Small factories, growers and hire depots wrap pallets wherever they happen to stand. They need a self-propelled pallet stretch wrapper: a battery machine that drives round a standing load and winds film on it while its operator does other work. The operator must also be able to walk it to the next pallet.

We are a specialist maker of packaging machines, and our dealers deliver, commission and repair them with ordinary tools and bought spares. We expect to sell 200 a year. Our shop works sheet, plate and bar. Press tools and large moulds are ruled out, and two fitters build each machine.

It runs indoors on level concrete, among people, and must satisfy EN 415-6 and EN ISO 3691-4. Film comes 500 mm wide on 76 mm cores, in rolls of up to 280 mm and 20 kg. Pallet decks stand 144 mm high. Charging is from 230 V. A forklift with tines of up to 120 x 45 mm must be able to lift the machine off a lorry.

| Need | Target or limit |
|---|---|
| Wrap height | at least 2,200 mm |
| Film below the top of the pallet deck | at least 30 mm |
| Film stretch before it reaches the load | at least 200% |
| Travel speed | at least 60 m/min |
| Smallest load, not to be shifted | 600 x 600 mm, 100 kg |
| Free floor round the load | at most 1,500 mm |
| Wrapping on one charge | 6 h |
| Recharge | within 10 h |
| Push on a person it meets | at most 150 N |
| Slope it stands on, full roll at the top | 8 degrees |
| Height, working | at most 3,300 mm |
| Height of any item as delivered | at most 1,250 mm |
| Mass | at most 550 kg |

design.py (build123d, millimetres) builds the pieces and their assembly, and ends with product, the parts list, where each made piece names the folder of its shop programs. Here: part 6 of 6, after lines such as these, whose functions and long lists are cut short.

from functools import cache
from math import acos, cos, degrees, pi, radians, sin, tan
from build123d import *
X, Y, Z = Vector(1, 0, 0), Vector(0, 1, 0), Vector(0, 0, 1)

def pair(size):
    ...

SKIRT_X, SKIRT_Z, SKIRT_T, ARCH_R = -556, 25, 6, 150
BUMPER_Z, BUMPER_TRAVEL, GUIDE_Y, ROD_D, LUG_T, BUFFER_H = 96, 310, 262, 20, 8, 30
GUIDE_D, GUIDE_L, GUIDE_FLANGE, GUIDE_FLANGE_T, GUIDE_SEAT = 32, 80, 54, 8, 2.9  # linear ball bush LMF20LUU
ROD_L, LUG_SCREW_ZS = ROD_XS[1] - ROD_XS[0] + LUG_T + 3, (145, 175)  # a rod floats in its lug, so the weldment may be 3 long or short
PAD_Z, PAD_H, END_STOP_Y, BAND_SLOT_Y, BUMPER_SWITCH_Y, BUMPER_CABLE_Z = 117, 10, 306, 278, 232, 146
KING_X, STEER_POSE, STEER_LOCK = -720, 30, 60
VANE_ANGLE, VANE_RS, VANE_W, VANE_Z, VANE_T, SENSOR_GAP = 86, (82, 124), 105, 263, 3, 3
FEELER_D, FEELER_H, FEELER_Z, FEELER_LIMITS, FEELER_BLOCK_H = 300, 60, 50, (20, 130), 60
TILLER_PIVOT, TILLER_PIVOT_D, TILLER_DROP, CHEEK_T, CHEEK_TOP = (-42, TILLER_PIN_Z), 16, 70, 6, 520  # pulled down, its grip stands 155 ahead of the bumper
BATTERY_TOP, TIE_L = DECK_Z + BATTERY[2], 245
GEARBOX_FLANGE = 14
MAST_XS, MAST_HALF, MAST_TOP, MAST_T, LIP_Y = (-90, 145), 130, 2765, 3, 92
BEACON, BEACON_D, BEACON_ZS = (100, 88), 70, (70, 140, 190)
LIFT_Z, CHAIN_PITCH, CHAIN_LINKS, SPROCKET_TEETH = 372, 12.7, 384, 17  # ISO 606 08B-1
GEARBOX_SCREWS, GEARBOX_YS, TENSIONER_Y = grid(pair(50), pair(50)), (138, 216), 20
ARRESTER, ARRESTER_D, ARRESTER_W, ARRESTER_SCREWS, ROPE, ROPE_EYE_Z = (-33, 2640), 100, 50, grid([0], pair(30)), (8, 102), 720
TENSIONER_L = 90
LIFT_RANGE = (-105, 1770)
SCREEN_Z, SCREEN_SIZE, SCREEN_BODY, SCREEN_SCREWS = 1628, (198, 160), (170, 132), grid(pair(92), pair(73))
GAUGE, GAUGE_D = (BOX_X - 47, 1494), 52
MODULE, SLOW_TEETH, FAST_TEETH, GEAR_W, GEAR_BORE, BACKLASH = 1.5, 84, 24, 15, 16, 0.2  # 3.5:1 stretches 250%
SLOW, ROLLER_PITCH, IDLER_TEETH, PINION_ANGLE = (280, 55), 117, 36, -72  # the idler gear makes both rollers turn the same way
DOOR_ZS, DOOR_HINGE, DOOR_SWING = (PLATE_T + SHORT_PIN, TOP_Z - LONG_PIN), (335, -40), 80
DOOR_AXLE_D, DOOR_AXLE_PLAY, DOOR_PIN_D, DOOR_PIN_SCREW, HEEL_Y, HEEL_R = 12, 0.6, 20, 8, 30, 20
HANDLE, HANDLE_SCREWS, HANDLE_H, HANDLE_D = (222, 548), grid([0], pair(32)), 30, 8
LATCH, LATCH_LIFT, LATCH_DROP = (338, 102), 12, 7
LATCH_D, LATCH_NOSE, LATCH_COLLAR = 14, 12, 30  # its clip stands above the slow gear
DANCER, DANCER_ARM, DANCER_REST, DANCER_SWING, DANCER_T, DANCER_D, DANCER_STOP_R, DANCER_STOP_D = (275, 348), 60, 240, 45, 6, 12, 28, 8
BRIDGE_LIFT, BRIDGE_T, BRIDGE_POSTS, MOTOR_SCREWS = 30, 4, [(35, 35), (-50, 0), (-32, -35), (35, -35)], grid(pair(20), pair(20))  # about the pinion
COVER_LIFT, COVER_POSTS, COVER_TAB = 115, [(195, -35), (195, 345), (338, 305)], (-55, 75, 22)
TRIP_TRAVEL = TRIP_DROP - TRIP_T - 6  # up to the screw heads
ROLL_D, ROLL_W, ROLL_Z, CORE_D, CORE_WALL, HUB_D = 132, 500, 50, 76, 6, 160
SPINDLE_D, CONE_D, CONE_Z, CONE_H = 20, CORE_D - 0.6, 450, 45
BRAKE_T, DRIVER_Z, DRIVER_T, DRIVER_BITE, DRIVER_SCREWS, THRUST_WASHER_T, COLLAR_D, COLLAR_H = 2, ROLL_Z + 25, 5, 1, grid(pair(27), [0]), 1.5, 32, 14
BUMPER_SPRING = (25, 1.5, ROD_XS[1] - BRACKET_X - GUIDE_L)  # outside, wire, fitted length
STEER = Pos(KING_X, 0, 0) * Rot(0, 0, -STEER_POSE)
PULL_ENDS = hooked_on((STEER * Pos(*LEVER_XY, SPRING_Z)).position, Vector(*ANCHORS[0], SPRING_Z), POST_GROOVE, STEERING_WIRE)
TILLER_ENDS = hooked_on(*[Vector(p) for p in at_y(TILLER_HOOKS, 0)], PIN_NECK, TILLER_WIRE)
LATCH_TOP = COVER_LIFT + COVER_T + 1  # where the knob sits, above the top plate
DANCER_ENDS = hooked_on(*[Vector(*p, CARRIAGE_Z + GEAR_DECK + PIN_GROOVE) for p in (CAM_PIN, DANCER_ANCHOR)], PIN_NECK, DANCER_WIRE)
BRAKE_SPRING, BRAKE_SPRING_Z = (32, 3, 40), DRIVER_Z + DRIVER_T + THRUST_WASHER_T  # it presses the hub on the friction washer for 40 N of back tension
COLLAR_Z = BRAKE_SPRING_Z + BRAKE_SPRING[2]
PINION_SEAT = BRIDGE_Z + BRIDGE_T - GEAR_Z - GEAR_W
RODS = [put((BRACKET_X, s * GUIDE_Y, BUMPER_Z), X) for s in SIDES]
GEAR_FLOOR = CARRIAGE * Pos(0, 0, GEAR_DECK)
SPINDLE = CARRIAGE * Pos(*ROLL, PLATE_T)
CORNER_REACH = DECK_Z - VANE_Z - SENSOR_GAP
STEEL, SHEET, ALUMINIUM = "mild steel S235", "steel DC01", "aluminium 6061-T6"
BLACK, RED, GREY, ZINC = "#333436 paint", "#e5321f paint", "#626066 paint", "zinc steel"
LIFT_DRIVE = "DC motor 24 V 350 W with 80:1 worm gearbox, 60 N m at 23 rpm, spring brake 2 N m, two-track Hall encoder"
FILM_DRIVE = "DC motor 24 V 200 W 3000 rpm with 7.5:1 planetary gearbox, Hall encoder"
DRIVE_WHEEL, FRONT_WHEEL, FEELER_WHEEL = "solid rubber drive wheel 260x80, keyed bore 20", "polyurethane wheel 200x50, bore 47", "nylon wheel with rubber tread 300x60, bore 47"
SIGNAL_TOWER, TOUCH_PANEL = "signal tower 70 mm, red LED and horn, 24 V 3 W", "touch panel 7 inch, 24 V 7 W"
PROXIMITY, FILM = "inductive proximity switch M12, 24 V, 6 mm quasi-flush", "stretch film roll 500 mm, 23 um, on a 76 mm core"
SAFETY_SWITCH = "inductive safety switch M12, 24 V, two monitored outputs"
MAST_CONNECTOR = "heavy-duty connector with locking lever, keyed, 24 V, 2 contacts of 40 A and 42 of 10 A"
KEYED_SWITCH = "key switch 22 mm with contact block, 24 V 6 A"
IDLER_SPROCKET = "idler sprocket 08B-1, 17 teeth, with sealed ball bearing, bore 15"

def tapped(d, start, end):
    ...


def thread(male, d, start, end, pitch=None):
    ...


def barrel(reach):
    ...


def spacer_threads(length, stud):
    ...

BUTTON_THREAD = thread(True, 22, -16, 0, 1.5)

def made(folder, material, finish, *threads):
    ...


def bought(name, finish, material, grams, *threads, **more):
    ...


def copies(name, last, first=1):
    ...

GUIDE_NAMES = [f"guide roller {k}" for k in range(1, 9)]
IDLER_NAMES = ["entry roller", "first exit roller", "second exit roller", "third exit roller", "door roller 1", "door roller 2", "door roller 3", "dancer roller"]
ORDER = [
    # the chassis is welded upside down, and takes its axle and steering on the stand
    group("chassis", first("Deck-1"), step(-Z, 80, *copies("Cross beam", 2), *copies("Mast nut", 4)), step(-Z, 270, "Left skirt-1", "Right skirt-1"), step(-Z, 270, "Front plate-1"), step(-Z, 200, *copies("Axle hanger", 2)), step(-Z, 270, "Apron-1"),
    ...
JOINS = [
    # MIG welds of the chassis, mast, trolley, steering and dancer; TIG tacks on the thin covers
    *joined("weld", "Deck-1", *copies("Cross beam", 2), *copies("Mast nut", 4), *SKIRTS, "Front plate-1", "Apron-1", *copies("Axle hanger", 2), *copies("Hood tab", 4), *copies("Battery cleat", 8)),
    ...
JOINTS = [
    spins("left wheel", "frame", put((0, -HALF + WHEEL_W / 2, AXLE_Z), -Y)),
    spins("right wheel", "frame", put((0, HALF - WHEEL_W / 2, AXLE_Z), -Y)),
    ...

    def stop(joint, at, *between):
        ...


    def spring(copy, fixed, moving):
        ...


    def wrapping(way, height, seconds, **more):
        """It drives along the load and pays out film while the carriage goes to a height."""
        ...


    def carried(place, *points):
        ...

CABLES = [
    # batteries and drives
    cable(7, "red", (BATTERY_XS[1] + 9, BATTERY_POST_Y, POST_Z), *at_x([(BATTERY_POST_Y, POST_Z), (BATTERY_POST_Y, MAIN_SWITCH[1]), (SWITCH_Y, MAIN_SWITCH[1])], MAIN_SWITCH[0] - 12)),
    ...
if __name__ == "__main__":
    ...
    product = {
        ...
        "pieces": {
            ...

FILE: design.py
            "Front axle set screw with thread lock": {"bought": "ISO4026 M10x16"},
            "Front wheel": bought(FRONT_WHEEL, "grey paint", "cast iron", 2900),
            "Front tyre": bought(FRONT_WHEEL, "black rubber", "polyurethane", 520),
            "Front bearing inner ring": {"bought": "BEARING 6204"},
            "Front bearing outer ring": {"bought": "BEARING 6204"},
            "Wheel spacer": made("wheel_spacer", "free-cutting steel 11SMnPb30", ZINC),
            "Axle washer": bought("washer DIN 9021 M8", ZINC, "steel", 6),
            "Axle screw with thread lock": {"bought": "ISO7380 M8x16"},
            "Stop post": made("stop_post", STEEL, ZINC),
            "Stop sleeve": made("stop_sleeve", "rubber NR", "black rubber"),
            "Stop post screw": {"bought": "ISO4762 M10x25"},
            "Spring post": made("spring_post", "steel C45", ZINC, thread(True, 10, -10, -3)),
            "Steering spring": made("steering_spring", "spring steel", "blackened steel"),
            "Corner switch": bought(SAFETY_SWITCH + ", on within 4 mm", "nickel", "brass", 35, barrel(CORNER_REACH)),
            "Tiller block": made("tiller_block", STEEL, BLACK),
            "Tiller stem": made("tiller_stem", STEEL, BLACK),
            "Tiller grip": made("tiller_grip", STEEL, BLACK),
            "Tiller cheek": made("tiller_cheek", STEEL, BLACK),
            "Tiller lug": made("tiller_lug", STEEL, BLACK),
            "Tiller pin": {"bought": "ISO2338 8x80"},
            "Tiller pivot": made("tiller_pivot", "free-cutting steel 11SMnPb30", ZINC),
            "Tiller clip": {"bought": "DIN6799 12"},
            "Tiller spring": made("tiller_spring", "spring steel", "blackened steel"),
            "Button cap": made("button_cap", "stainless steel 304", "stainless steel"),
            "Button cap screw": {"bought": "ISO7380 M3x6"},
            "Drive button": bought("push button 19 mm, 24 V 3 A", "stainless steel", "stainless steel", 25, thread(True, 19, -14, 0, 1)),
            "Drive button nut": bought("panel nut M19x1", "nickel", "brass", 4, thread(False, 19, 0, 3, 1)),
            "Feeler arm": made("feeler_arm", STEEL, BLACK),
            "Arm sleeve": made("arm_sleeve", STEEL, ZINC),
            "Feeler block": made("feeler_block", STEEL, BLACK),
            "Feeler arm washer": {"bought": "ISO7089 M10"},
            "Feeler arm screw": {"bought": "ISO4762 M10x45"},
            "Feeler lock screw": {"bought": "ISO4762 M10x25"},
            "Feeler lock nut": {"bought": "ISO4035 M10"},
            "Feeler pin": made("feeler_pin", "steel C45", ZINC),
            "Feeler wheel": bought(FEELER_WHEEL, "black plastic", "PA6", 1000),
            "Feeler tyre": bought(FEELER_WHEEL, "grey rubber", "rubber", 900),
            "Feeler bearing inner ring": {"bought": "BEARING 6204"},
            "Feeler bearing outer ring": {"bought": "BEARING 6204"},
            "Bumper band": made("bumper_band", "PP", "black plastic"),
            "Bumper bracket": made("bumper_bracket", STEEL, ZINC),
            "Bumper rod": bought(f"linear shaft 20 h6 x {ROD_L}, hardened and chromed, one end tapped M8", "chrome", "hardened shaft steel", 1205, thread(False, 8, 0, 16)),
            "Bumper guide": bought("flanged linear ball bush LMF20LUU", "steel", "bearing steel 100Cr6", 260),
            "Bumper guide screw with thread lock": {"bought": "ISO4762 M5x8"},
            "Bumper spring": made("bumper_spring", "spring steel", "blackened steel"),
            "Bumper rod screw with thread lock": {"bought": "ISO7380 M8x20"},
            "Band washer": bought("washer DIN 9021 M8", ZINC, "steel", 6),
            "Band screw": {"bought": "ISO7380 M8x30"},
            "Band nut": {"bought": "ISO7040 M8"},
            "Bumper pad": bought("rubber buffer 20x10 M6", "black rubber", "rubber", 8, thread(True, 6, -6, 0)),
            "Bumper buffer": bought("rubber buffer 30x30 M8", "black rubber", "rubber", 35, thread(True, 8, -8, 0)),
            "Bumper switch": bought(SAFETY_SWITCH + ", on within 4 mm", "nickel", "brass", 35, barrel(SKIRT_T + PAD_H - SENSOR_GAP)),
            "Left mast half": made("left_mast_half", STEEL, BLACK),
            "Right mast half": made("right_mast_half", STEEL, BLACK),
            "Mast wall nut": {"bought": "CLINCH M6"},
            "Terminal nut": {"bought": "CLINCH M4"},
            "Hatch nut": {"bought": "CLINCH M6"},
            "Socket nut": {"bought": "CLINCH M4"},
            "Mast socket": bought(MAST_CONNECTOR, "grey paint", "aluminium", 170),
            "Socket screw": {"bought": "ISO7380 M4x10"},
            "Mast plug": bought(MAST_CONNECTOR, "grey paint", "aluminium", 260),
            "Hatch cover": made("hatch_cover", SHEET, BLACK),
            "Hatch screw": {"bought": "ISO7380 M6x10"},
            "Key hole plug": bought("blanking grommet 12 mm", "black rubber", "rubber", 0.8),
            "Fall arrester": bought("centrifugal fall arrester for loads to 120 kg, with 2.5 m of wire rope", "grey paint", "aluminium", 1400, *[tapped(8, (*p, 0), (*p, 15)) for p in ARRESTER_SCREWS]),
            "Arrester screw with thread lock": {"bought": "ISO7380 M8x16"},
            "Mast foot": made("mast_foot", STEEL, BLACK),
            "Slot cover tab": made("slot_cover_tab", STEEL, BLACK),
            "Chain lug": made("chain_lug", STEEL, BLACK),
            "Mast eye": made("mast_eye", STEEL, BLACK),
            "Guide rail": made("guide_rail", STEEL, BLACK),
            "Rail screw with thread lock": {"bought": "ISO7380 M5x8"},
            "Mast cap": made("mast_cap", STEEL, BLACK),
            "Lifting lug": made("lifting_lug", STEEL, BLACK),
            "Mast cap screw": {"bought": "ISO7380 M6x10"},
            "Cap cleat": made("cap_cleat", STEEL, ZINC),
            "Cap cleat screw": {"bought": "ISO7380 M6x10"},
            "Cap washer": bought("heavy washer DIN 6340 M8", ZINC, "steel", 11),
            "Cap top screw with thread lock": {"bought": "ISO7380 M8x20"},
            "Slot cover": made("slot_cover", "aluminium 6063-T6", "#4a4f56 paint"),
            "Slot cover screw": {"bought": "ISO7380 M6x10"},
            "Strip nut": {"bought": "CLINCH M4"},
            "Strip screw": {"bought": "ISO7380 M4x12"},
            "Corner strip": made("corner_strip", "aluminium 6063-T6", "aluminium"),
            "Mast bolt": {"bought": "ISO4762 M12x35"},
            "Mast nut": bought("weld nut DIN 929 M12", "steel", "steel", 17, thread(False, 12, 0, 10)),
            "Beacon base": bought(SIGNAL_TOWER, "black plastic", "PC", 120, thread(True, 16, -10, 0, 1.5)),
            "Beacon lens": bought(SIGNAL_TOWER, "#c01830 plastic", "PC", 80),
            "Beacon horn": bought(SIGNAL_TOWER, "black plastic", "PC", 70),
            "Lift gearmotor": bought(LIFT_DRIVE, "grey paint", "aluminium", 7400, *[tapped(8, (x, MAST_HALF, z), (x, MAST_HALF + GEARBOX_FLANGE, z)) for x, z in GEARBOX_SCREWS]),
            "Lift gearmotor output": bought(LIFT_DRIVE, "steel", "steel", 270),
            "Gearmotor screw with thread lock": {"bought": "ISO4762 M8x16"},
            "Lift shaft": made("lift_shaft", "steel C45", "blackened steel"),
            "Sprocket key": bought("parallel key DIN 6885 A 8x7x25", "steel", "steel", 10),
            "Gearbox key": bought("parallel key DIN 6885 A 6x6x40", "steel", "steel", 11),
            "Lift sprocket": bought("chain sprocket 08B-1, 17 teeth, bore 25 with keyway", "blackened steel", "steel", 390, tapped(6, (-12.5, 0, 16), (-25, 0, 16))),
            "Sprocket set screw with thread lock": {"bought": "ISO4026 M6x10"},
            "Lift shaft washer": bought("washer DIN 9021 M8", ZINC, "steel", 6),
            "Lift shaft screw with thread lock": {"bought": "ISO4762 M8x16"},
            "Bearing housing": made("bearing_housing", "free-cutting steel 11SMnPb30", ZINC),
            "Lift bearing screw with thread lock": {"bought": "ISO7380 M6x20"},
            "Lift bearing inner ring": {"bought": "BEARING 6204"},
            "Lift bearing outer ring": {"bought": "BEARING 6204"},
            "Lift chain": bought("roller chain 08B-1, 384 links", "blackened steel", "steel", 3400),
            "Idler sprocket": bought(IDLER_SPROCKET, "blackened steel", "steel", 200),
            "Idler sprocket inner ring": bought(IDLER_SPROCKET, "steel", "steel", 20),
            "Idler axle": made("idler_axle", "steel C45", ZINC),
            "Idler clip": {"bought": "DIN6799 12"},
            "Tensioner stud with thread lock": {"bought": f"ROD M8x{TENSIONER_L}"},
            "Tensioner nut": {"bought": "ISO4032 M8"},
            "Lift buffer": bought("rubber buffer 30x30 M8", "black rubber", "rubber", 35, thread(True, 8, -8, 0)),
            "Switch bracket": made("switch_bracket", STEEL, ZINC),
            "Switch bracket screw": {"bought": "ISO7380 M5x10"},
            "Lift limit switch": bought(PROXIMITY + ", NC", "nickel", "brass", 35, barrel(25)),
            "Trolley plate": made("trolley_plate", STEEL, BLACK),
            "Trolley leg": made("trolley_leg", STEEL, BLACK),
            "Mounting plate": made("mounting_plate", STEEL, BLACK),
            "Chain carrier": made("chain_carrier", STEEL, BLACK),
            "Chain anchor": made("chain_anchor", STEEL, BLACK),
            "Rope lug": made("rope_lug", STEEL, BLACK),
            "Chain link plate": bought("attachment plate K2 of a connecting link 08B-1", "blackened steel", "steel", 8),
            "Chain anchor screw with thread lock": {"bought": "ISO4762 M4x8"},
            "Roller bush": made("roller_bush", "free-cutting steel 11SMnPb30", ZINC),
            "Guide roller": made("guide_roller", "PA6", "white plastic"),
            "Guide bearing inner ring": {"bought": "BEARING 6201"},
            "Guide bearing outer ring": {"bought": "BEARING 6201"},
            "Guide roller washer": {"bought": "ISO7089 M8"},
            "Guide roller screw": {"bought": "ISO4762 M8x35"},
            "Spine": made("spine", ALUMINIUM, RED),
            "Mounting screw": {"bought": "ISO4762 M8x20"},
            "Bottom plate": made("bottom_plate", STEEL, RED),
            "Top plate": made("top_plate", STEEL, RED),
            "Cover tab": made("hood_tab", STEEL, RED),
            "Side bar": made("side_bar", ALUMINIUM, RED),
            "Lower bar screw": {"bought": "ISO4762 M6x20"},
            "Upper bar screw": {"bought": "ISO4762 M6x20"},
            "Lower spine screw": {"bought": "ISO4762 M6x20"},
            "Upper spine screw": {"bought": "ISO4762 M6x20"},
            "Lower housing screw": {"bought": "ISO7380 M6x20"},
            "Upper housing screw": {"bought": "ISO7380 M6x20"},
            "Stretch bearing inner ring": {"bought": "BEARING 6204"},
            "Stretch bearing outer ring": {"bought": "BEARING 6204"},
            "Roller tube": made("roller_tube", "structural steel S355", "steel"),
            "Roller sleeve": made("roller_sleeve", "rubber NBR", "dark grey rubber"),
            "Foot journal": made("foot_journal", "steel C45", "blackened steel"),
            "Drive journal": made("drive_journal", "steel C45", "blackened steel"),
            "Slow gear": made("slow_gear", "steel C45", "blackened steel"),
            "Fast gear": made("fast_gear", "steel C45", "blackened steel"),
            "Idler gear": made("idler_gear", "steel C45", "blackened steel"),
            "Idler gear bearing inner ring": {"bought": "BEARING 6201"},
            "Idler gear bearing outer ring": {"bought": "BEARING 6201"},
            "Gear stud": made("gear_stud", "steel C45", "blackened steel"),
            "Gear stud washer": bought("washer DIN 9021 M6", ZINC, "steel", 3),
            "Gear stud screw with thread lock": {"bought": "ISO7380 M6x12"},
            "Gear key": bought("parallel key DIN 6885 A 5x5x12", "steel", "steel", 2),
            "Gear washer": bought("large washer 6.4x25x2", ZINC, "steel", 7),
            "Gear screw with thread lock": {"bought": "ISO7380 M6x12"},
            "Bridge post": bought("hex spacer M6x30, male and female", ZINC, "steel", 18, *spacer_threads(BRIDGE_LIFT, 8)),
            "Motor bridge": made("motor_bridge", STEEL, ZINC),
            "Bridge screw with thread lock": {"bought": "ISO7380 M6x12"},
            "Film gearmotor": bought(FILM_DRIVE, "grey paint", "aluminium", 3200, *[tapped(5, (*p, 0), (*p, 12)) for p in MOTOR_SCREWS]),
            "Film gearmotor output": bought(FILM_DRIVE, "steel", "steel", 160, thread(False, 6, PINION_SEAT + GEAR_W - 0.5, PINION_SEAT + GEAR_W - 12.5)),
            "Film motor screw with thread lock": {"bought": "ISO7380 M5x12"},
            "Idler roller": made("idler_roller", ALUMINIUM, "aluminium"),
            "Idler roller bearing inner ring": {"bought": "BEARING 608"},
            "Idler roller bearing outer ring": {"bought": "BEARING 608"},
            "Long pin": made("long_pin", "free-cutting steel 11SMnPb30", ZINC),
            "Short pin": made("short_pin", "free-cutting steel 11SMnPb30", ZINC),
            "Door axle": made("door_axle", "free-cutting steel 11SMnPb30", ZINC),
            "Door pin": made("door_pin", "free-cutting steel 11SMnPb30", ZINC),
            "Lower pin screw": {"bought": "ISO7380 M5x16"},
            "Upper pin screw": {"bought": "ISO7380 M5x16"},
            "Door pin screw with thread lock": {"bought": f"ISO4762 M{DOOR_PIN_SCREW}x20"},
            "Door": made("door", "structural steel S355", RED),
            "Door tube": made("door_tube", STEEL, RED),
            "Door handle": bought("bow handle 64 mm, M4", "black paint", "aluminium", 15, *[tapped(4, (*p, 0), (*p, 10)) for p in HANDLE_SCREWS]),
            "Door handle screw": {"bought": "ISO7380 M4x8"},
            "Door roller screw with thread lock": {"bought": "ISO7380 M5x10"},
            "Door stop pin": {"bought": "ISO2338 10x20"},
            "Door rest screw with thread lock": {"bought": "ISO4762 M6x8"},
            "Dancer stop pin": {"bought": "ISO2338 8x20"},
            "Latch pin": made("latch_pin", "steel C45", ZINC, thread(True, 6, LATCH_TOP + 2, LATCH_TOP + 9)),
            "Latch clip": {"bought": "DIN6799 12"},
            "Latch spring": made("latch_spring", "stainless steel 304", "stainless steel"),
            "Latch knob": bought("mushroom knob 24 mm M6", "black plastic", "PA6", 7, thread(False, 6, 0, 11)),
            "Door switch": bought(SAFETY_SWITCH + ", on within 4 mm", "nickel", "brass", 35, barrel(33)),
            "Dancer shaft": made("dancer_shaft", STEEL, ZINC),
            "Dancer arm": made("dancer_arm", STEEL, ZINC),
            "Dancer roller screw": {"bought": "ISO7380 M5x16"},
            "Dancer bush": bought("sintered bronze flanged bush 12x16x11.5", "bronze", "sintered bronze", 9),
            "Dancer cam": made("dancer_cam", STEEL, ZINC),
            "Cam set screw with thread lock": bought("set screw with dog point ISO 4028 M6x16", "blackened steel", "steel", 3, thread(True, 6, 0, -13)),
            "Spring pin": made("spring_pin", "steel C45", ZINC),
            "Dancer spring": made("dancer_spring", "spring steel", "blackened steel"),
            "Dancer sensor": bought("analogue inductive sensor M12, 24 V, 0 to 10 V", "nickel", "brass", 35, barrel(30)),
            "Junction box": bought("plug distribution box, 24 V, with one 35 A motor plug and six sensor plugs", "black plastic", "PA6", 130),
            "Junction box screw": {"bought": "ISO4762 M4x45"},
            "Cover post": bought("hex spacer M6x115, male and female", ZINC, "steel", 76, *spacer_threads(COVER_LIFT, 8)),
            "Gear cover": made("gear_cover", SHEET, RED),
            "Notch trim": bought("clip-on edge trim for 1.5 mm sheet, 150 long", "black rubber", "rubber", 3),
            "Turret wall": made("turret_wall", SHEET, RED),
            "Turret top": made("turret_top", SHEET, RED),
            "Cover screw": {"bought": "ISO7380 M6x12"},
            "Cover side screw": {"bought": "ISO7380 M6x10"},
            "Photocell": bought("diffuse photocell M18, 24 V, 1 m", "black plastic", "PBT", 40, thread(True, 18, -30, 0, 1)),
            "Photocell nut": bought("panel nut M18x1", "black plastic", "PA6", 2, thread(False, 18, 0, 4, 1)),
            "Trip plate": made("trip_plate", SHEET, GREY),
            "Roll base": made("roll_base", SHEET, GREY),
            "Trip plate stud": {"bought": "STANDOFF M6x30"},
            "Trip plate washer": bought("washer DIN 9021 M6", ZINC, "steel", 3),
            "Trip plate screw with thread lock": {"bought": "ISO7380 M6x10"},
            "Flag spacer": bought("spacer sleeve 6.4x16x10", ZINC, "steel", 13),
            "Trip flag": made("trip_flag", SHEET, ZINC),
            "Flag screw with thread lock": {"bought": "ISO7380 M6x20"},
            "Trip switch": bought("flat inductive safety switch 40x26x8, 24 V, two monitored outputs, on within 4 mm", "yellow plastic", "PBT", 30),
            "Trip switch screw": {"bought": "ISO7380 M4x16"},
            "Film spindle": made("film_spindle", "steel C45", ZINC),
            "Spindle screw with thread lock": {"bought": "ISO7380 M10x25"},
            "Roll brake washer": bought("friction lining ring 108x60x2", "dark grey plastic", "phenolic", 20),
            "Roll hub": made("roll_hub", "PA6", "#626066 plastic"),
            "Core driver": made("core_driver", STEEL, ZINC),
            "Core driver screw": {"bought": "ISO7380 M5x16"},
            "Roll thrust washer": bought("thrust washer 20x36x1.5, PTFE lined", "bronze", "bronze", 8),
            "Roll brake spring": made("roll_brake_spring", "spring steel", "blackened steel"),
            "Roll brake collar": bought("set collar DIN 705 A 20", ZINC, "steel", 52, tapped(6, (SPINDLE_D / 2, 0, COLLAR_H / 2), (COLLAR_D / 2, 0, COLLAR_H / 2))),
            "Collar set screw with thread lock": {"bought": "ISO4026 M6x6"},
            "Roll cone": made("roll_cone", "PA6", "#55555a plastic"),
            "Spindle clip": {"bought": "DIN6799 12"},
            "Film core": bought(FILM, "#c4a47c card", "card", 550, prop=True),
            "Film roll": bought(FILM, "#e6ecf4 plastic", "LDPE", 3500, prop=True),
            "Battery": bought("sealed lead-acid battery 12 V 120 Ah", "dark grey plastic", "ABS", 43000),
            "Battery bar": made("battery_bar", STEEL, ZINC),
            "Tie rod": bought("double-end stud M8x245", ZINC, "steel", 95, thread(True, 8, 0, -30), thread(True, 8, 12 - TIE_L, -TIE_L)),
            "Tie rod nut": {"bought": "ISO7040 M8"},
            "Charger": bought("battery charger, 230 V in, 24 V 15 A out, with earth terminal and drive interlock", "aluminium", "aluminium", 1800),
            "Charger screw": {"bought": "ISO7380 M6x12"},
            "Cable bushing": bought("cable grommet 20 mm", "black rubber", "rubber", 2),
            "Small cable grip": bought("cable grommet 20 mm, bore 9", "black rubber", "rubber", 3),
            "Cable grip": bought("strain relief grommet 20 mm, bore 11", "black rubber", "rubber", 3),
            "Mast grommet": bought("cable grommet 40 mm", "black rubber", "rubber", 6),
            "Body shell": made("body_shell", SHEET, BLACK),
            "Bulkhead": made("bulkhead", SHEET, BLACK),
            "Plate stay": made("plate_stay", STEEL, BLACK),
            "Roof plug": bought("blanking grommet 30 mm", "black rubber", "rubber", 4),
            "Body screw": {"bought": "ISO7380 M6x12"},
            "Panel nut": {"bought": "CLINCH M6"},
            "Left panel": made("left_panel", SHEET, BLACK),
            "Right panel": made("right_panel", SHEET, BLACK),
            "Panel screw": {"bought": "ISO7380 M6x12", "finish": "blackened steel"},
            "Panel lock": bought("cam lock 19 mm", "chrome", "zinc", 35, thread(True, 19, -18, 0, 1)),
            "Lock tongue": bought("cam lock nut with tongue", ZINC, "steel", 14, thread(False, 19, 0, 6, 1)),
            "Rating plate": made("rating_plate", "aluminium 5052-H32", "aluminium"),
            "Mains inlet": bought("mains inlet IEC C14, 250 V 10 A, with fuse T 4 A", "black plastic", "PA6", 15),
            "Inlet screw": {"bought": "ISO7380 M3x10"},
            "Inlet nut": {"bought": "ISO10511 M3"},
            "Main switch": bought("battery main switch 24 V 100 A, 22 mm panel mount", "red plastic", "PA6", 130, thread(True, 22, 0, 12, 1.5)),
            "Main switch nut": bought("panel nut M22x1.5", "black plastic", "PA6", 2, thread(False, 22, 0, 6, 1.5)),
            "Earth lock washer": bought("serrated lock washer DIN 6798 A 6.4", ZINC, "steel", 0.4),
            "Earth lug": bought("ring terminal DIN 46234 6-2.5", "nickel", "copper", 1),
            "Earth screw": {"bought": "ISO7380 M6x12"},
            "Isolating plug": bought("battery isolating plug, two poles, 120 A", "red plastic", "PC", 120),
            "Isolating plug screw": {"bought": "ISO4762 M4x45"},
            "Bulkhead nut": {"bought": "CLINCH M4"},
            "Hood wall": made("hood_wall", SHEET, RED),
            "Hood top": made("hood_top", SHEET, RED),
            "Hood pull": bought("snap-in flush pull 114x42", "black plastic", "ABS", 22),
            "Hood screw": {"bought": "ISO7380 M6x10"},
            "Electrical plate": made("electrical_plate", "galvanised steel DX51D", ZINC),
            "Plate nut": {"bought": "CLINCH M4"},
            "Plate washer": bought("heavy washer DIN 6340 M6", ZINC, "steel", 5),
            "Plate screw": {"bought": "ISO7380 M6x12"},
            "DIN rail": bought("DIN rail 35x7.5, 310 long", ZINC, "steel", 105),
            "DIN rail screw": {"bought": "ISO7380 M4x6"},
            "PLC": bought("PLC 24 V 6 W, 16 inputs, 14 outputs, analogue, clips on DIN rail", "light grey plastic", "PC", 420),
            "Safety relay": bought("configurable safety relay 24 V 6 W, ten two-channel inputs, speed and direction monitor for two encoders, four relay and four semiconductor outputs, clips on DIN rail",
                                   "yellow plastic", "PC", 480),
            "Control supply": bought("DC converter 18-36 V to 24 V 5 A, clips on DIN rail", "aluminium", "aluminium", 500),
            "Fuse terminals": bought("fuse terminal block with an 80 A feed and fuses of 5 A to 40 A, clips on DIN rail", "grey plastic", "PA6", 150),
            "Lift drive": bought("DC motor driver 24 V 40 A, with an enable input for each direction", "black paint", "aluminium", 260),
            "Film drive": bought("DC motor driver 24 V 40 A, with an enable input for each direction", "black paint", "aluminium", 260),
            "Traction drive": bought("DC traction controller 24 V 70 A, with an enable input for each direction", "black paint", "aluminium", 650),
            "Main contactor": bought("pair of DC contactors 24 V 100 A in series, with mirror contacts", "black plastic", "PA6", 650),
            "Main fuse": bought("fuses 80 A and 25 A in a twin holder", "black plastic", "PA6", 120),
            "Unit screw with thread lock": {"bought": "ISO7380 M4x8"},
            "Board standoff": {"bought": "STANDOFF M3x10"},
            "Interface board": made("interface_board", "FR4", "green"),
            "Board screw": {"bought": "ISO7380 M3x6"},
            "Box back": made("box_back", SHEET, RED),
            "Box nut": {"bought": "CLINCH M4"},
            "Box mounting screw": {"bought": "ISO7380 M6x10"},
            "Terminal block": bought("terminal block, 18 ways, 24 V 6 A", "grey plastic", "PA6", 130),
            "Terminal block screw": {"bought": "ISO4762 M4x45"},
            "Box cover": made("box_cover", SHEET, RED),
            "Box end": made("box_end", SHEET, RED),
            "Box screw": {"bought": "ISO7380 M4x6"},
            "Touch panel": bought(TOUCH_PANEL, "#9a9da0 plastic", "ABS", 600, *[tapped(4, (*p, 0), (*p, 5.5)) for p in SCREEN_SCREWS]),
            "Touch panel gasket": bought(TOUCH_PANEL, "black rubber", "foam", 1),
            "Touch panel glass": bought(TOUCH_PANEL, "#3c4044 plastic", "glass", 80),
            "Touch panel screw": {"bought": "ISO7380 M4x6"},
            "Battery gauge": bought("battery gauge 24 V, 52 mm, with a low-voltage cut-off contact", "black plastic", "ABS", 70, thread(True, GAUGE_D, -20, 0, 1.5)),
            "Gauge nut": bought("panel nut M52x1.5", "black plastic", "PA6", 6, thread(False, GAUGE_D, 0, 6, 1.5)),
            "Reset button": bought("push button 22 mm, blue, two NO contacts, 24 V 3 A", "#3060c0 plastic", "PC", 40, BUTTON_THREAD),
            "Start button": bought("push button 22 mm, white, 24 V 3 A", "#c8d0cc plastic", "PC", 40, BUTTON_THREAD),
            "Pause button": bought("push button 22 mm, red, 24 V 3 A", "#a04a40 plastic", "PC", 40, BUTTON_THREAD),
            "Key switch": bought(KEYED_SWITCH, "chrome", "zinc", 60, BUTTON_THREAD),
            "Key switch contacts": bought(KEYED_SWITCH, "black plastic", "PA6", 10),
            "Emergency stop disc": bought("emergency stop legend plate 60 mm", "yellow plastic", "PC", 3),
            "Emergency stop button": bought("emergency stop button 22 mm, two NC contacts, 24 V 6 A", "red plastic", "PC", 70, BUTTON_THREAD),
            "Button nut": bought("panel nut M22x1.5", "black plastic", "PA6", 2, thread(False, 22, 0, 6, 1.5)),
        },
        "bodies": {
            "frame": ["Deck-1"],
            "left wheel": ["Half shaft-1", "Wheel key-1", "Drive wheel-1", "Drive tyre-1", "Wheel washer-1", "Wheel nut-1", "Hub cap-1"],
            "right wheel": ["Half shaft-2", "Wheel key-2", "Drive wheel-2", "Drive tyre-2", "Wheel washer-2", "Wheel nut-2", "Hub cap-2"],
            "steering": ["Kingpin-1", "Steering crown-1", "Lower kingpin bearing inner ring-1", "Thrust bearing shaft ring-1", "Upper kingpin bearing inner ring-1",
                "Kingpin nut-1", "Front axle-1", "Front axle set screw with thread lock-1", *copies("Front bearing inner ring", 4), *copies("Wheel spacer", 2),
                *copies("Axle washer", 2), *copies("Axle screw with thread lock", 2), "Spring post-1", "Steering vane-1", "Tiller block-1", "Tiller lug-1", "Spring pin-3",
                "Tiller pin-1", "Tiller pivot-1", *copies("Tiller clip", 2), "Tiller spring-1", "Feeler arm-1",
                *copies("Arm sleeve", 3), "Feeler block-1", *copies("Feeler arm washer", 3), *copies("Feeler arm screw", 3), "Feeler lock screw-1",
                "Feeler lock nut-1"],
            "tiller": ["Tiller stem-1", *copies("Tiller grip", 2), *copies("Tiller cheek", 2), "Tiller lug-2", "Spring pin-4", "Button cap-1", *copies("Button cap screw", 2),
                *copies("Drive button", 2), *copies("Drive button nut", 2), "Small cable grip-2"],
            "left front wheel": ["Front wheel-1", "Front tyre-1", *copies("Front bearing outer ring", 2)],
            "right front wheel": ["Front wheel-2", "Front tyre-2", *copies("Front bearing outer ring", 4, 3)],
            "feeler pin": ["Wheel spacer-3", *copies("Axle washer", 4, 3), *copies("Axle screw with thread lock", 4, 3), "Feeler pin-1", *copies("Feeler bearing inner ring", 2)],
            "feeler wheel": ["Feeler wheel-1", "Feeler tyre-1", *copies("Feeler bearing outer ring", 2)],
            "bumper": ["Bumper band-1", *copies("Bumper bracket", 2), *copies("Bumper guide", 2), *copies("Bumper guide screw with thread lock", 8), *copies("Band washer", 4),
                *copies("Band screw", 4), *copies("Band nut", 4)],
            "lift shaft": ["Lift gearmotor output-1", "Lift shaft-1", "Sprocket key-1", "Gearbox key-1", "Lift sprocket-1", "Sprocket set screw with thread lock-1",
                "Lift shaft washer-1", "Lift shaft screw with thread lock-1", "Lift bearing inner ring-1"],
            "carriage": [*copies("Bearing housing", 4), "Switch bracket-3", *copies("Switch bracket screw", 6, 5), "Trolley plate-1", *copies("Trolley leg", 2),
                "Mounting plate-1", "Chain carrier-1", "Chain anchor-1", "Rope lug-1", *copies("Chain link plate", 2), *copies("Chain anchor screw with thread lock", 4),
                *copies("Roller bush", 8), *copies("Guide bearing inner ring", 8), *copies("Guide roller washer", 8), *copies("Guide roller screw", 8), "Spine-1",
                *copies("Mounting screw", 4), "Bottom plate-1", "Top plate-1", *copies("Side bar", 2), *copies("Lower bar screw", 4), *copies("Upper bar screw", 4),
                *copies("Lower spine screw", 4), *copies("Upper spine screw", 4), *copies("Lower housing screw", 6), *copies("Upper housing screw", 6),
                *copies("Stretch bearing outer ring", 4), *copies("Bridge post", 4), "Motor bridge-1", *copies("Bridge screw with thread lock", 4), "Film gearmotor-1",
                *copies("Film motor screw with thread lock", 4), *copies("Idler roller bearing inner ring", 8), *copies("Long pin", 8), "Short pin-2", "Door pin-1",
                *copies("Lower pin screw", 5), *copies("Upper pin screw", 4), "Door pin screw with thread lock-1", "Door stop pin-1", "Door rest screw with thread lock-1", "Dancer stop pin-1", "Latch spring-1", "Door switch-1",
                *copies("Dancer bush", 2), "Spring pin-2", "Dancer spring-1", "Dancer sensor-1", "Junction box-1", *copies("Junction box screw", 2),
                *copies("Cover post", 3), *copies("Cover tab", 2), *copies("Cover side screw", 2), "Gear cover-1", "Turret wall-1", "Turret top-1", *copies("Cover screw", 3), "Photocell-1",
                "Photocell nut-1", "Notch trim-1", *copies("Trip switch", 2), *copies("Trip switch screw", 4), "Roll brake spring-1", "Roll brake collar-1", "Collar set screw with thread lock-1",
                "Film spindle-1", "Spindle screw with thread lock-1", "Roll brake washer-1", "Spindle clip-1",
                "Gear stud-1", "Idler gear bearing inner ring-1", "Gear stud washer-1", "Gear stud screw with thread lock-1", "Small cable grip-3", *copies("Cable grip", 3, 2)],
            "idler gear": ["Idler gear-1", "Idler gear bearing outer ring-1"],
            "idler sprocket": ["Idler sprocket-1"],
            "slow roller": ["Stretch bearing inner ring-1", "Stretch bearing inner ring-3", "Roller tube-1", "Roller sleeve-1", "Foot journal-1", "Drive journal-1", "Slow gear-1",
                "Gear key-1", "Gear washer-1", "Gear screw with thread lock-1"],
            "fast roller": ["Stretch bearing inner ring-2", "Stretch bearing inner ring-4", "Roller tube-2", "Roller sleeve-2", "Foot journal-2", "Drive journal-2", "Fast gear-1",
                "Gear key-2", "Gear washer-2", "Gear screw with thread lock-2"],
            "film drive": ["Fast gear-2", "Gear key-3", "Gear washer-3", "Gear screw with thread lock-3", "Film gearmotor output-1"],
            "door": [*copies("Idler roller bearing inner ring", 14, 9), *copies("Door axle", 3), "Door-1", "Door tube-1", "Door handle-1", *copies("Door handle screw", 2),
                *copies("Door roller screw with thread lock", 6)],
            "dancer": [*copies("Idler roller bearing inner ring", 16, 15), "Long pin-9", "Short pin-1", "Dancer shaft-1", *copies("Dancer arm", 2),
                *copies("Dancer roller screw", 2), "Dancer cam-1", "Cam set screw with thread lock-1", "Spring pin-1"],
            "latch": ["Latch pin-1", "Latch clip-1", "Latch knob-1"],
            "trip plate": ["Trip plate-1", "Roll base-1", *copies("Trip plate stud", 4), *copies("Trip plate washer", 2), *copies("Trip plate screw with thread lock", 2),
                *copies("Flag spacer", 2), *copies("Trip flag", 2), *copies("Flag screw with thread lock", 2)],
            "film roll": ["Roll hub-1", "Core driver-1", *copies("Core driver screw", 2), "Roll thrust washer-1", "Roll cone-1", "Film core-1", "Film roll-1"],
            **{name: [f"Guide roller-{k}", f"Guide bearing outer ring-{k}"] for k, name in enumerate(GUIDE_NAMES, 1)},
            **{name: [f"Idler roller-{k}", *copies("Idler roller bearing outer ring", 2 * k, 2 * k - 1)] for k, name in enumerate(IDLER_NAMES, 1)},
        },
        "joins": JOINS,
        "joints": JOINTS,
        "stops": [
            *[stop("steering", STEER_POSE + lock, "Steering crown-1", "Stop sleeve-1") for lock in pair(STEER_LOCK)],
            stop("feeler height", FEELER_LIMITS[0] - FEELER_Z, "Axle washer-4", "Feeler block-1"), stop("feeler height", FEELER_LIMITS[1] - FEELER_Z, "Feeler pin-1", "Feeler block-1"),
            stop("tiller", 0, "Tiller stem-1", "Tiller block-1"), stop("tiller", TILLER_DROP, "Tiller cheek-1", "Tiller pin-1"),
            stop("bumper", 0, "Bumper bracket-1", "Bumper pad-1"), stop("bumper", BUMPER_TRAVEL, "Bumper bracket-1", "Bumper buffer-1"),
            stop("lift", LIFT_RANGE[0], "Trolley plate-1", "Lift buffer-1"), stop("lift", LIFT_RANGE[1], "Trolley plate-1", "Lift buffer-3"),
            stop("latch", 0, "Latch pin-1", "Top plate-1"), stop("latch", LATCH_LIFT, "Latch pin-1", "Gear cover-1"),
            stop("door", 0, "Door-1", "Door stop pin-1"), stop("door", -DOOR_SWING, "Door-1", "Door stop pin-1"),
            stop("dancer", 0, "Dancer arm-2", "Dancer stop pin-1"), stop("dancer", DANCER_SWING, "Dancer arm-2", "Dancer stop pin-1"),
            stop("trip plate", 0, "Trip plate washer-1", "Bottom plate-1"), stop("trip plate", TRIP_TRAVEL, "Trip plate-1", "Lower bar screw-3"),
        ],
        "couples": [
            {"follows": "lift shaft", "drive": "lift", "ratio": -360 / (SPROCKET_TEETH * CHAIN_PITCH), "between": ["Lift sprocket-1", "Chain link plate-1"], "belt": "Lift chain-1"},
            {"follows": "idler sprocket", "drive": "lift shaft", "between": ["Lift sprocket-1", "Idler sprocket-1"], "belt": "Lift chain-1"},
            {"follows": "slow roller", "drive": "film drive", "ratio": -FAST_TEETH / SLOW_TEETH, "between": ["Slow gear-1", "Fast gear-2"]},
            {"follows": "idler gear", "drive": "slow roller", "ratio": -SLOW_TEETH / IDLER_TEETH, "between": ["Idler gear-1", "Slow gear-1"]},
            {"follows": "fast roller", "drive": "idler gear", "ratio": -IDLER_TEETH / FAST_TEETH, "between": ["Fast gear-1", "Idler gear-1"]},
        ],
        "bends": [["Steering buffer-1", "Feeler arm-1"]],
        "springs": [
            spring("Steering spring-1", ("frame", PULL_ENDS[1]), ("steering", PULL_ENDS[0])),
            spring("Tiller spring-1", *zip(("steering", "tiller"), carried(STEER, *TILLER_ENDS))),
            *[spring(name, ("frame", rod.position + X * (GUIDE_L + BUMPER_SPRING[2])), ("bumper", rod.position + X * GUIDE_L)) for name, rod in zip([*copies("Bumper spring", 2)], RODS)],
            spring("Roll brake spring-1", *zip(("carriage", "film roll"), carried(SPINDLE, (0, 0, COLLAR_Z), (0, 0, BRAKE_SPRING_Z)))),
            spring("Latch spring-1", ("carriage", (GEAR_FLOOR * Pos(*LATCH, COVER_LIFT)).position), ("latch", (GEAR_FLOOR * Pos(*LATCH, LATCH_COLLAR)).position)),
            spring("Dancer spring-1", ("carriage", DANCER_ENDS[1]), ("dancer", DANCER_ENDS[0])),
        ],
        "rolls": {"along": (-1, 0, 0), "wheels": [["left wheel", "Drive tyre-1"], ["right wheel", "Drive tyre-2"]]},
        "drives": [
            # one motor turns both wheels through the differential; each is listed with half of its torque
            {"joint": "left wheel", "by": ["Drive axle-1", "Half shaft-1"], "rated": 19, "peak": 57, "speed": 516, "brake": True},
            {"joint": "right wheel", "by": ["Drive axle-1", "Half shaft-2"], "rated": 19, "peak": 57, "speed": 516, "brake": True},
            {"joint": "lift", "by": ["Lift gearmotor-1", "Lift gearmotor output-1"], "rated": 1700, "peak": 3000, "speed": 83, "brake": True},
            {"joint": "film drive", "by": ["Film gearmotor-1", "Film gearmotor output-1"], "rated": 4, "peak": 10, "speed": 2400},
        ],
        "tools": [{"on": "Roll hub-1", "at": tuple((SPINDLE * Pos(0, 0, ROLL_Z)).position), "payload_kg": 20}],
        "cables": CABLES,
        "order": ORDER,
        "show": [
            {"move": {"steering": STEER_POSE, "dancer": 20}, "seconds": 0.8},
            wrapping(900, 900, 2), wrapping(1600, LIFT_RANGE[1], 1.6, dancer=35), wrapping(2300, 0, 2, dancer=15),
            {"move": {"steering": -20, "dancer": 0}, "seconds": 0.8},
        ],
        # the three motors total 950 W; watts is an estimate of the mean draw while it wraps
        "spec": {"grams": 487000, "size": (None, None, MAST_TOP + BEACON_ZS[2]), "volts": 24, "watts": 350, "run_hours": 6},
    }
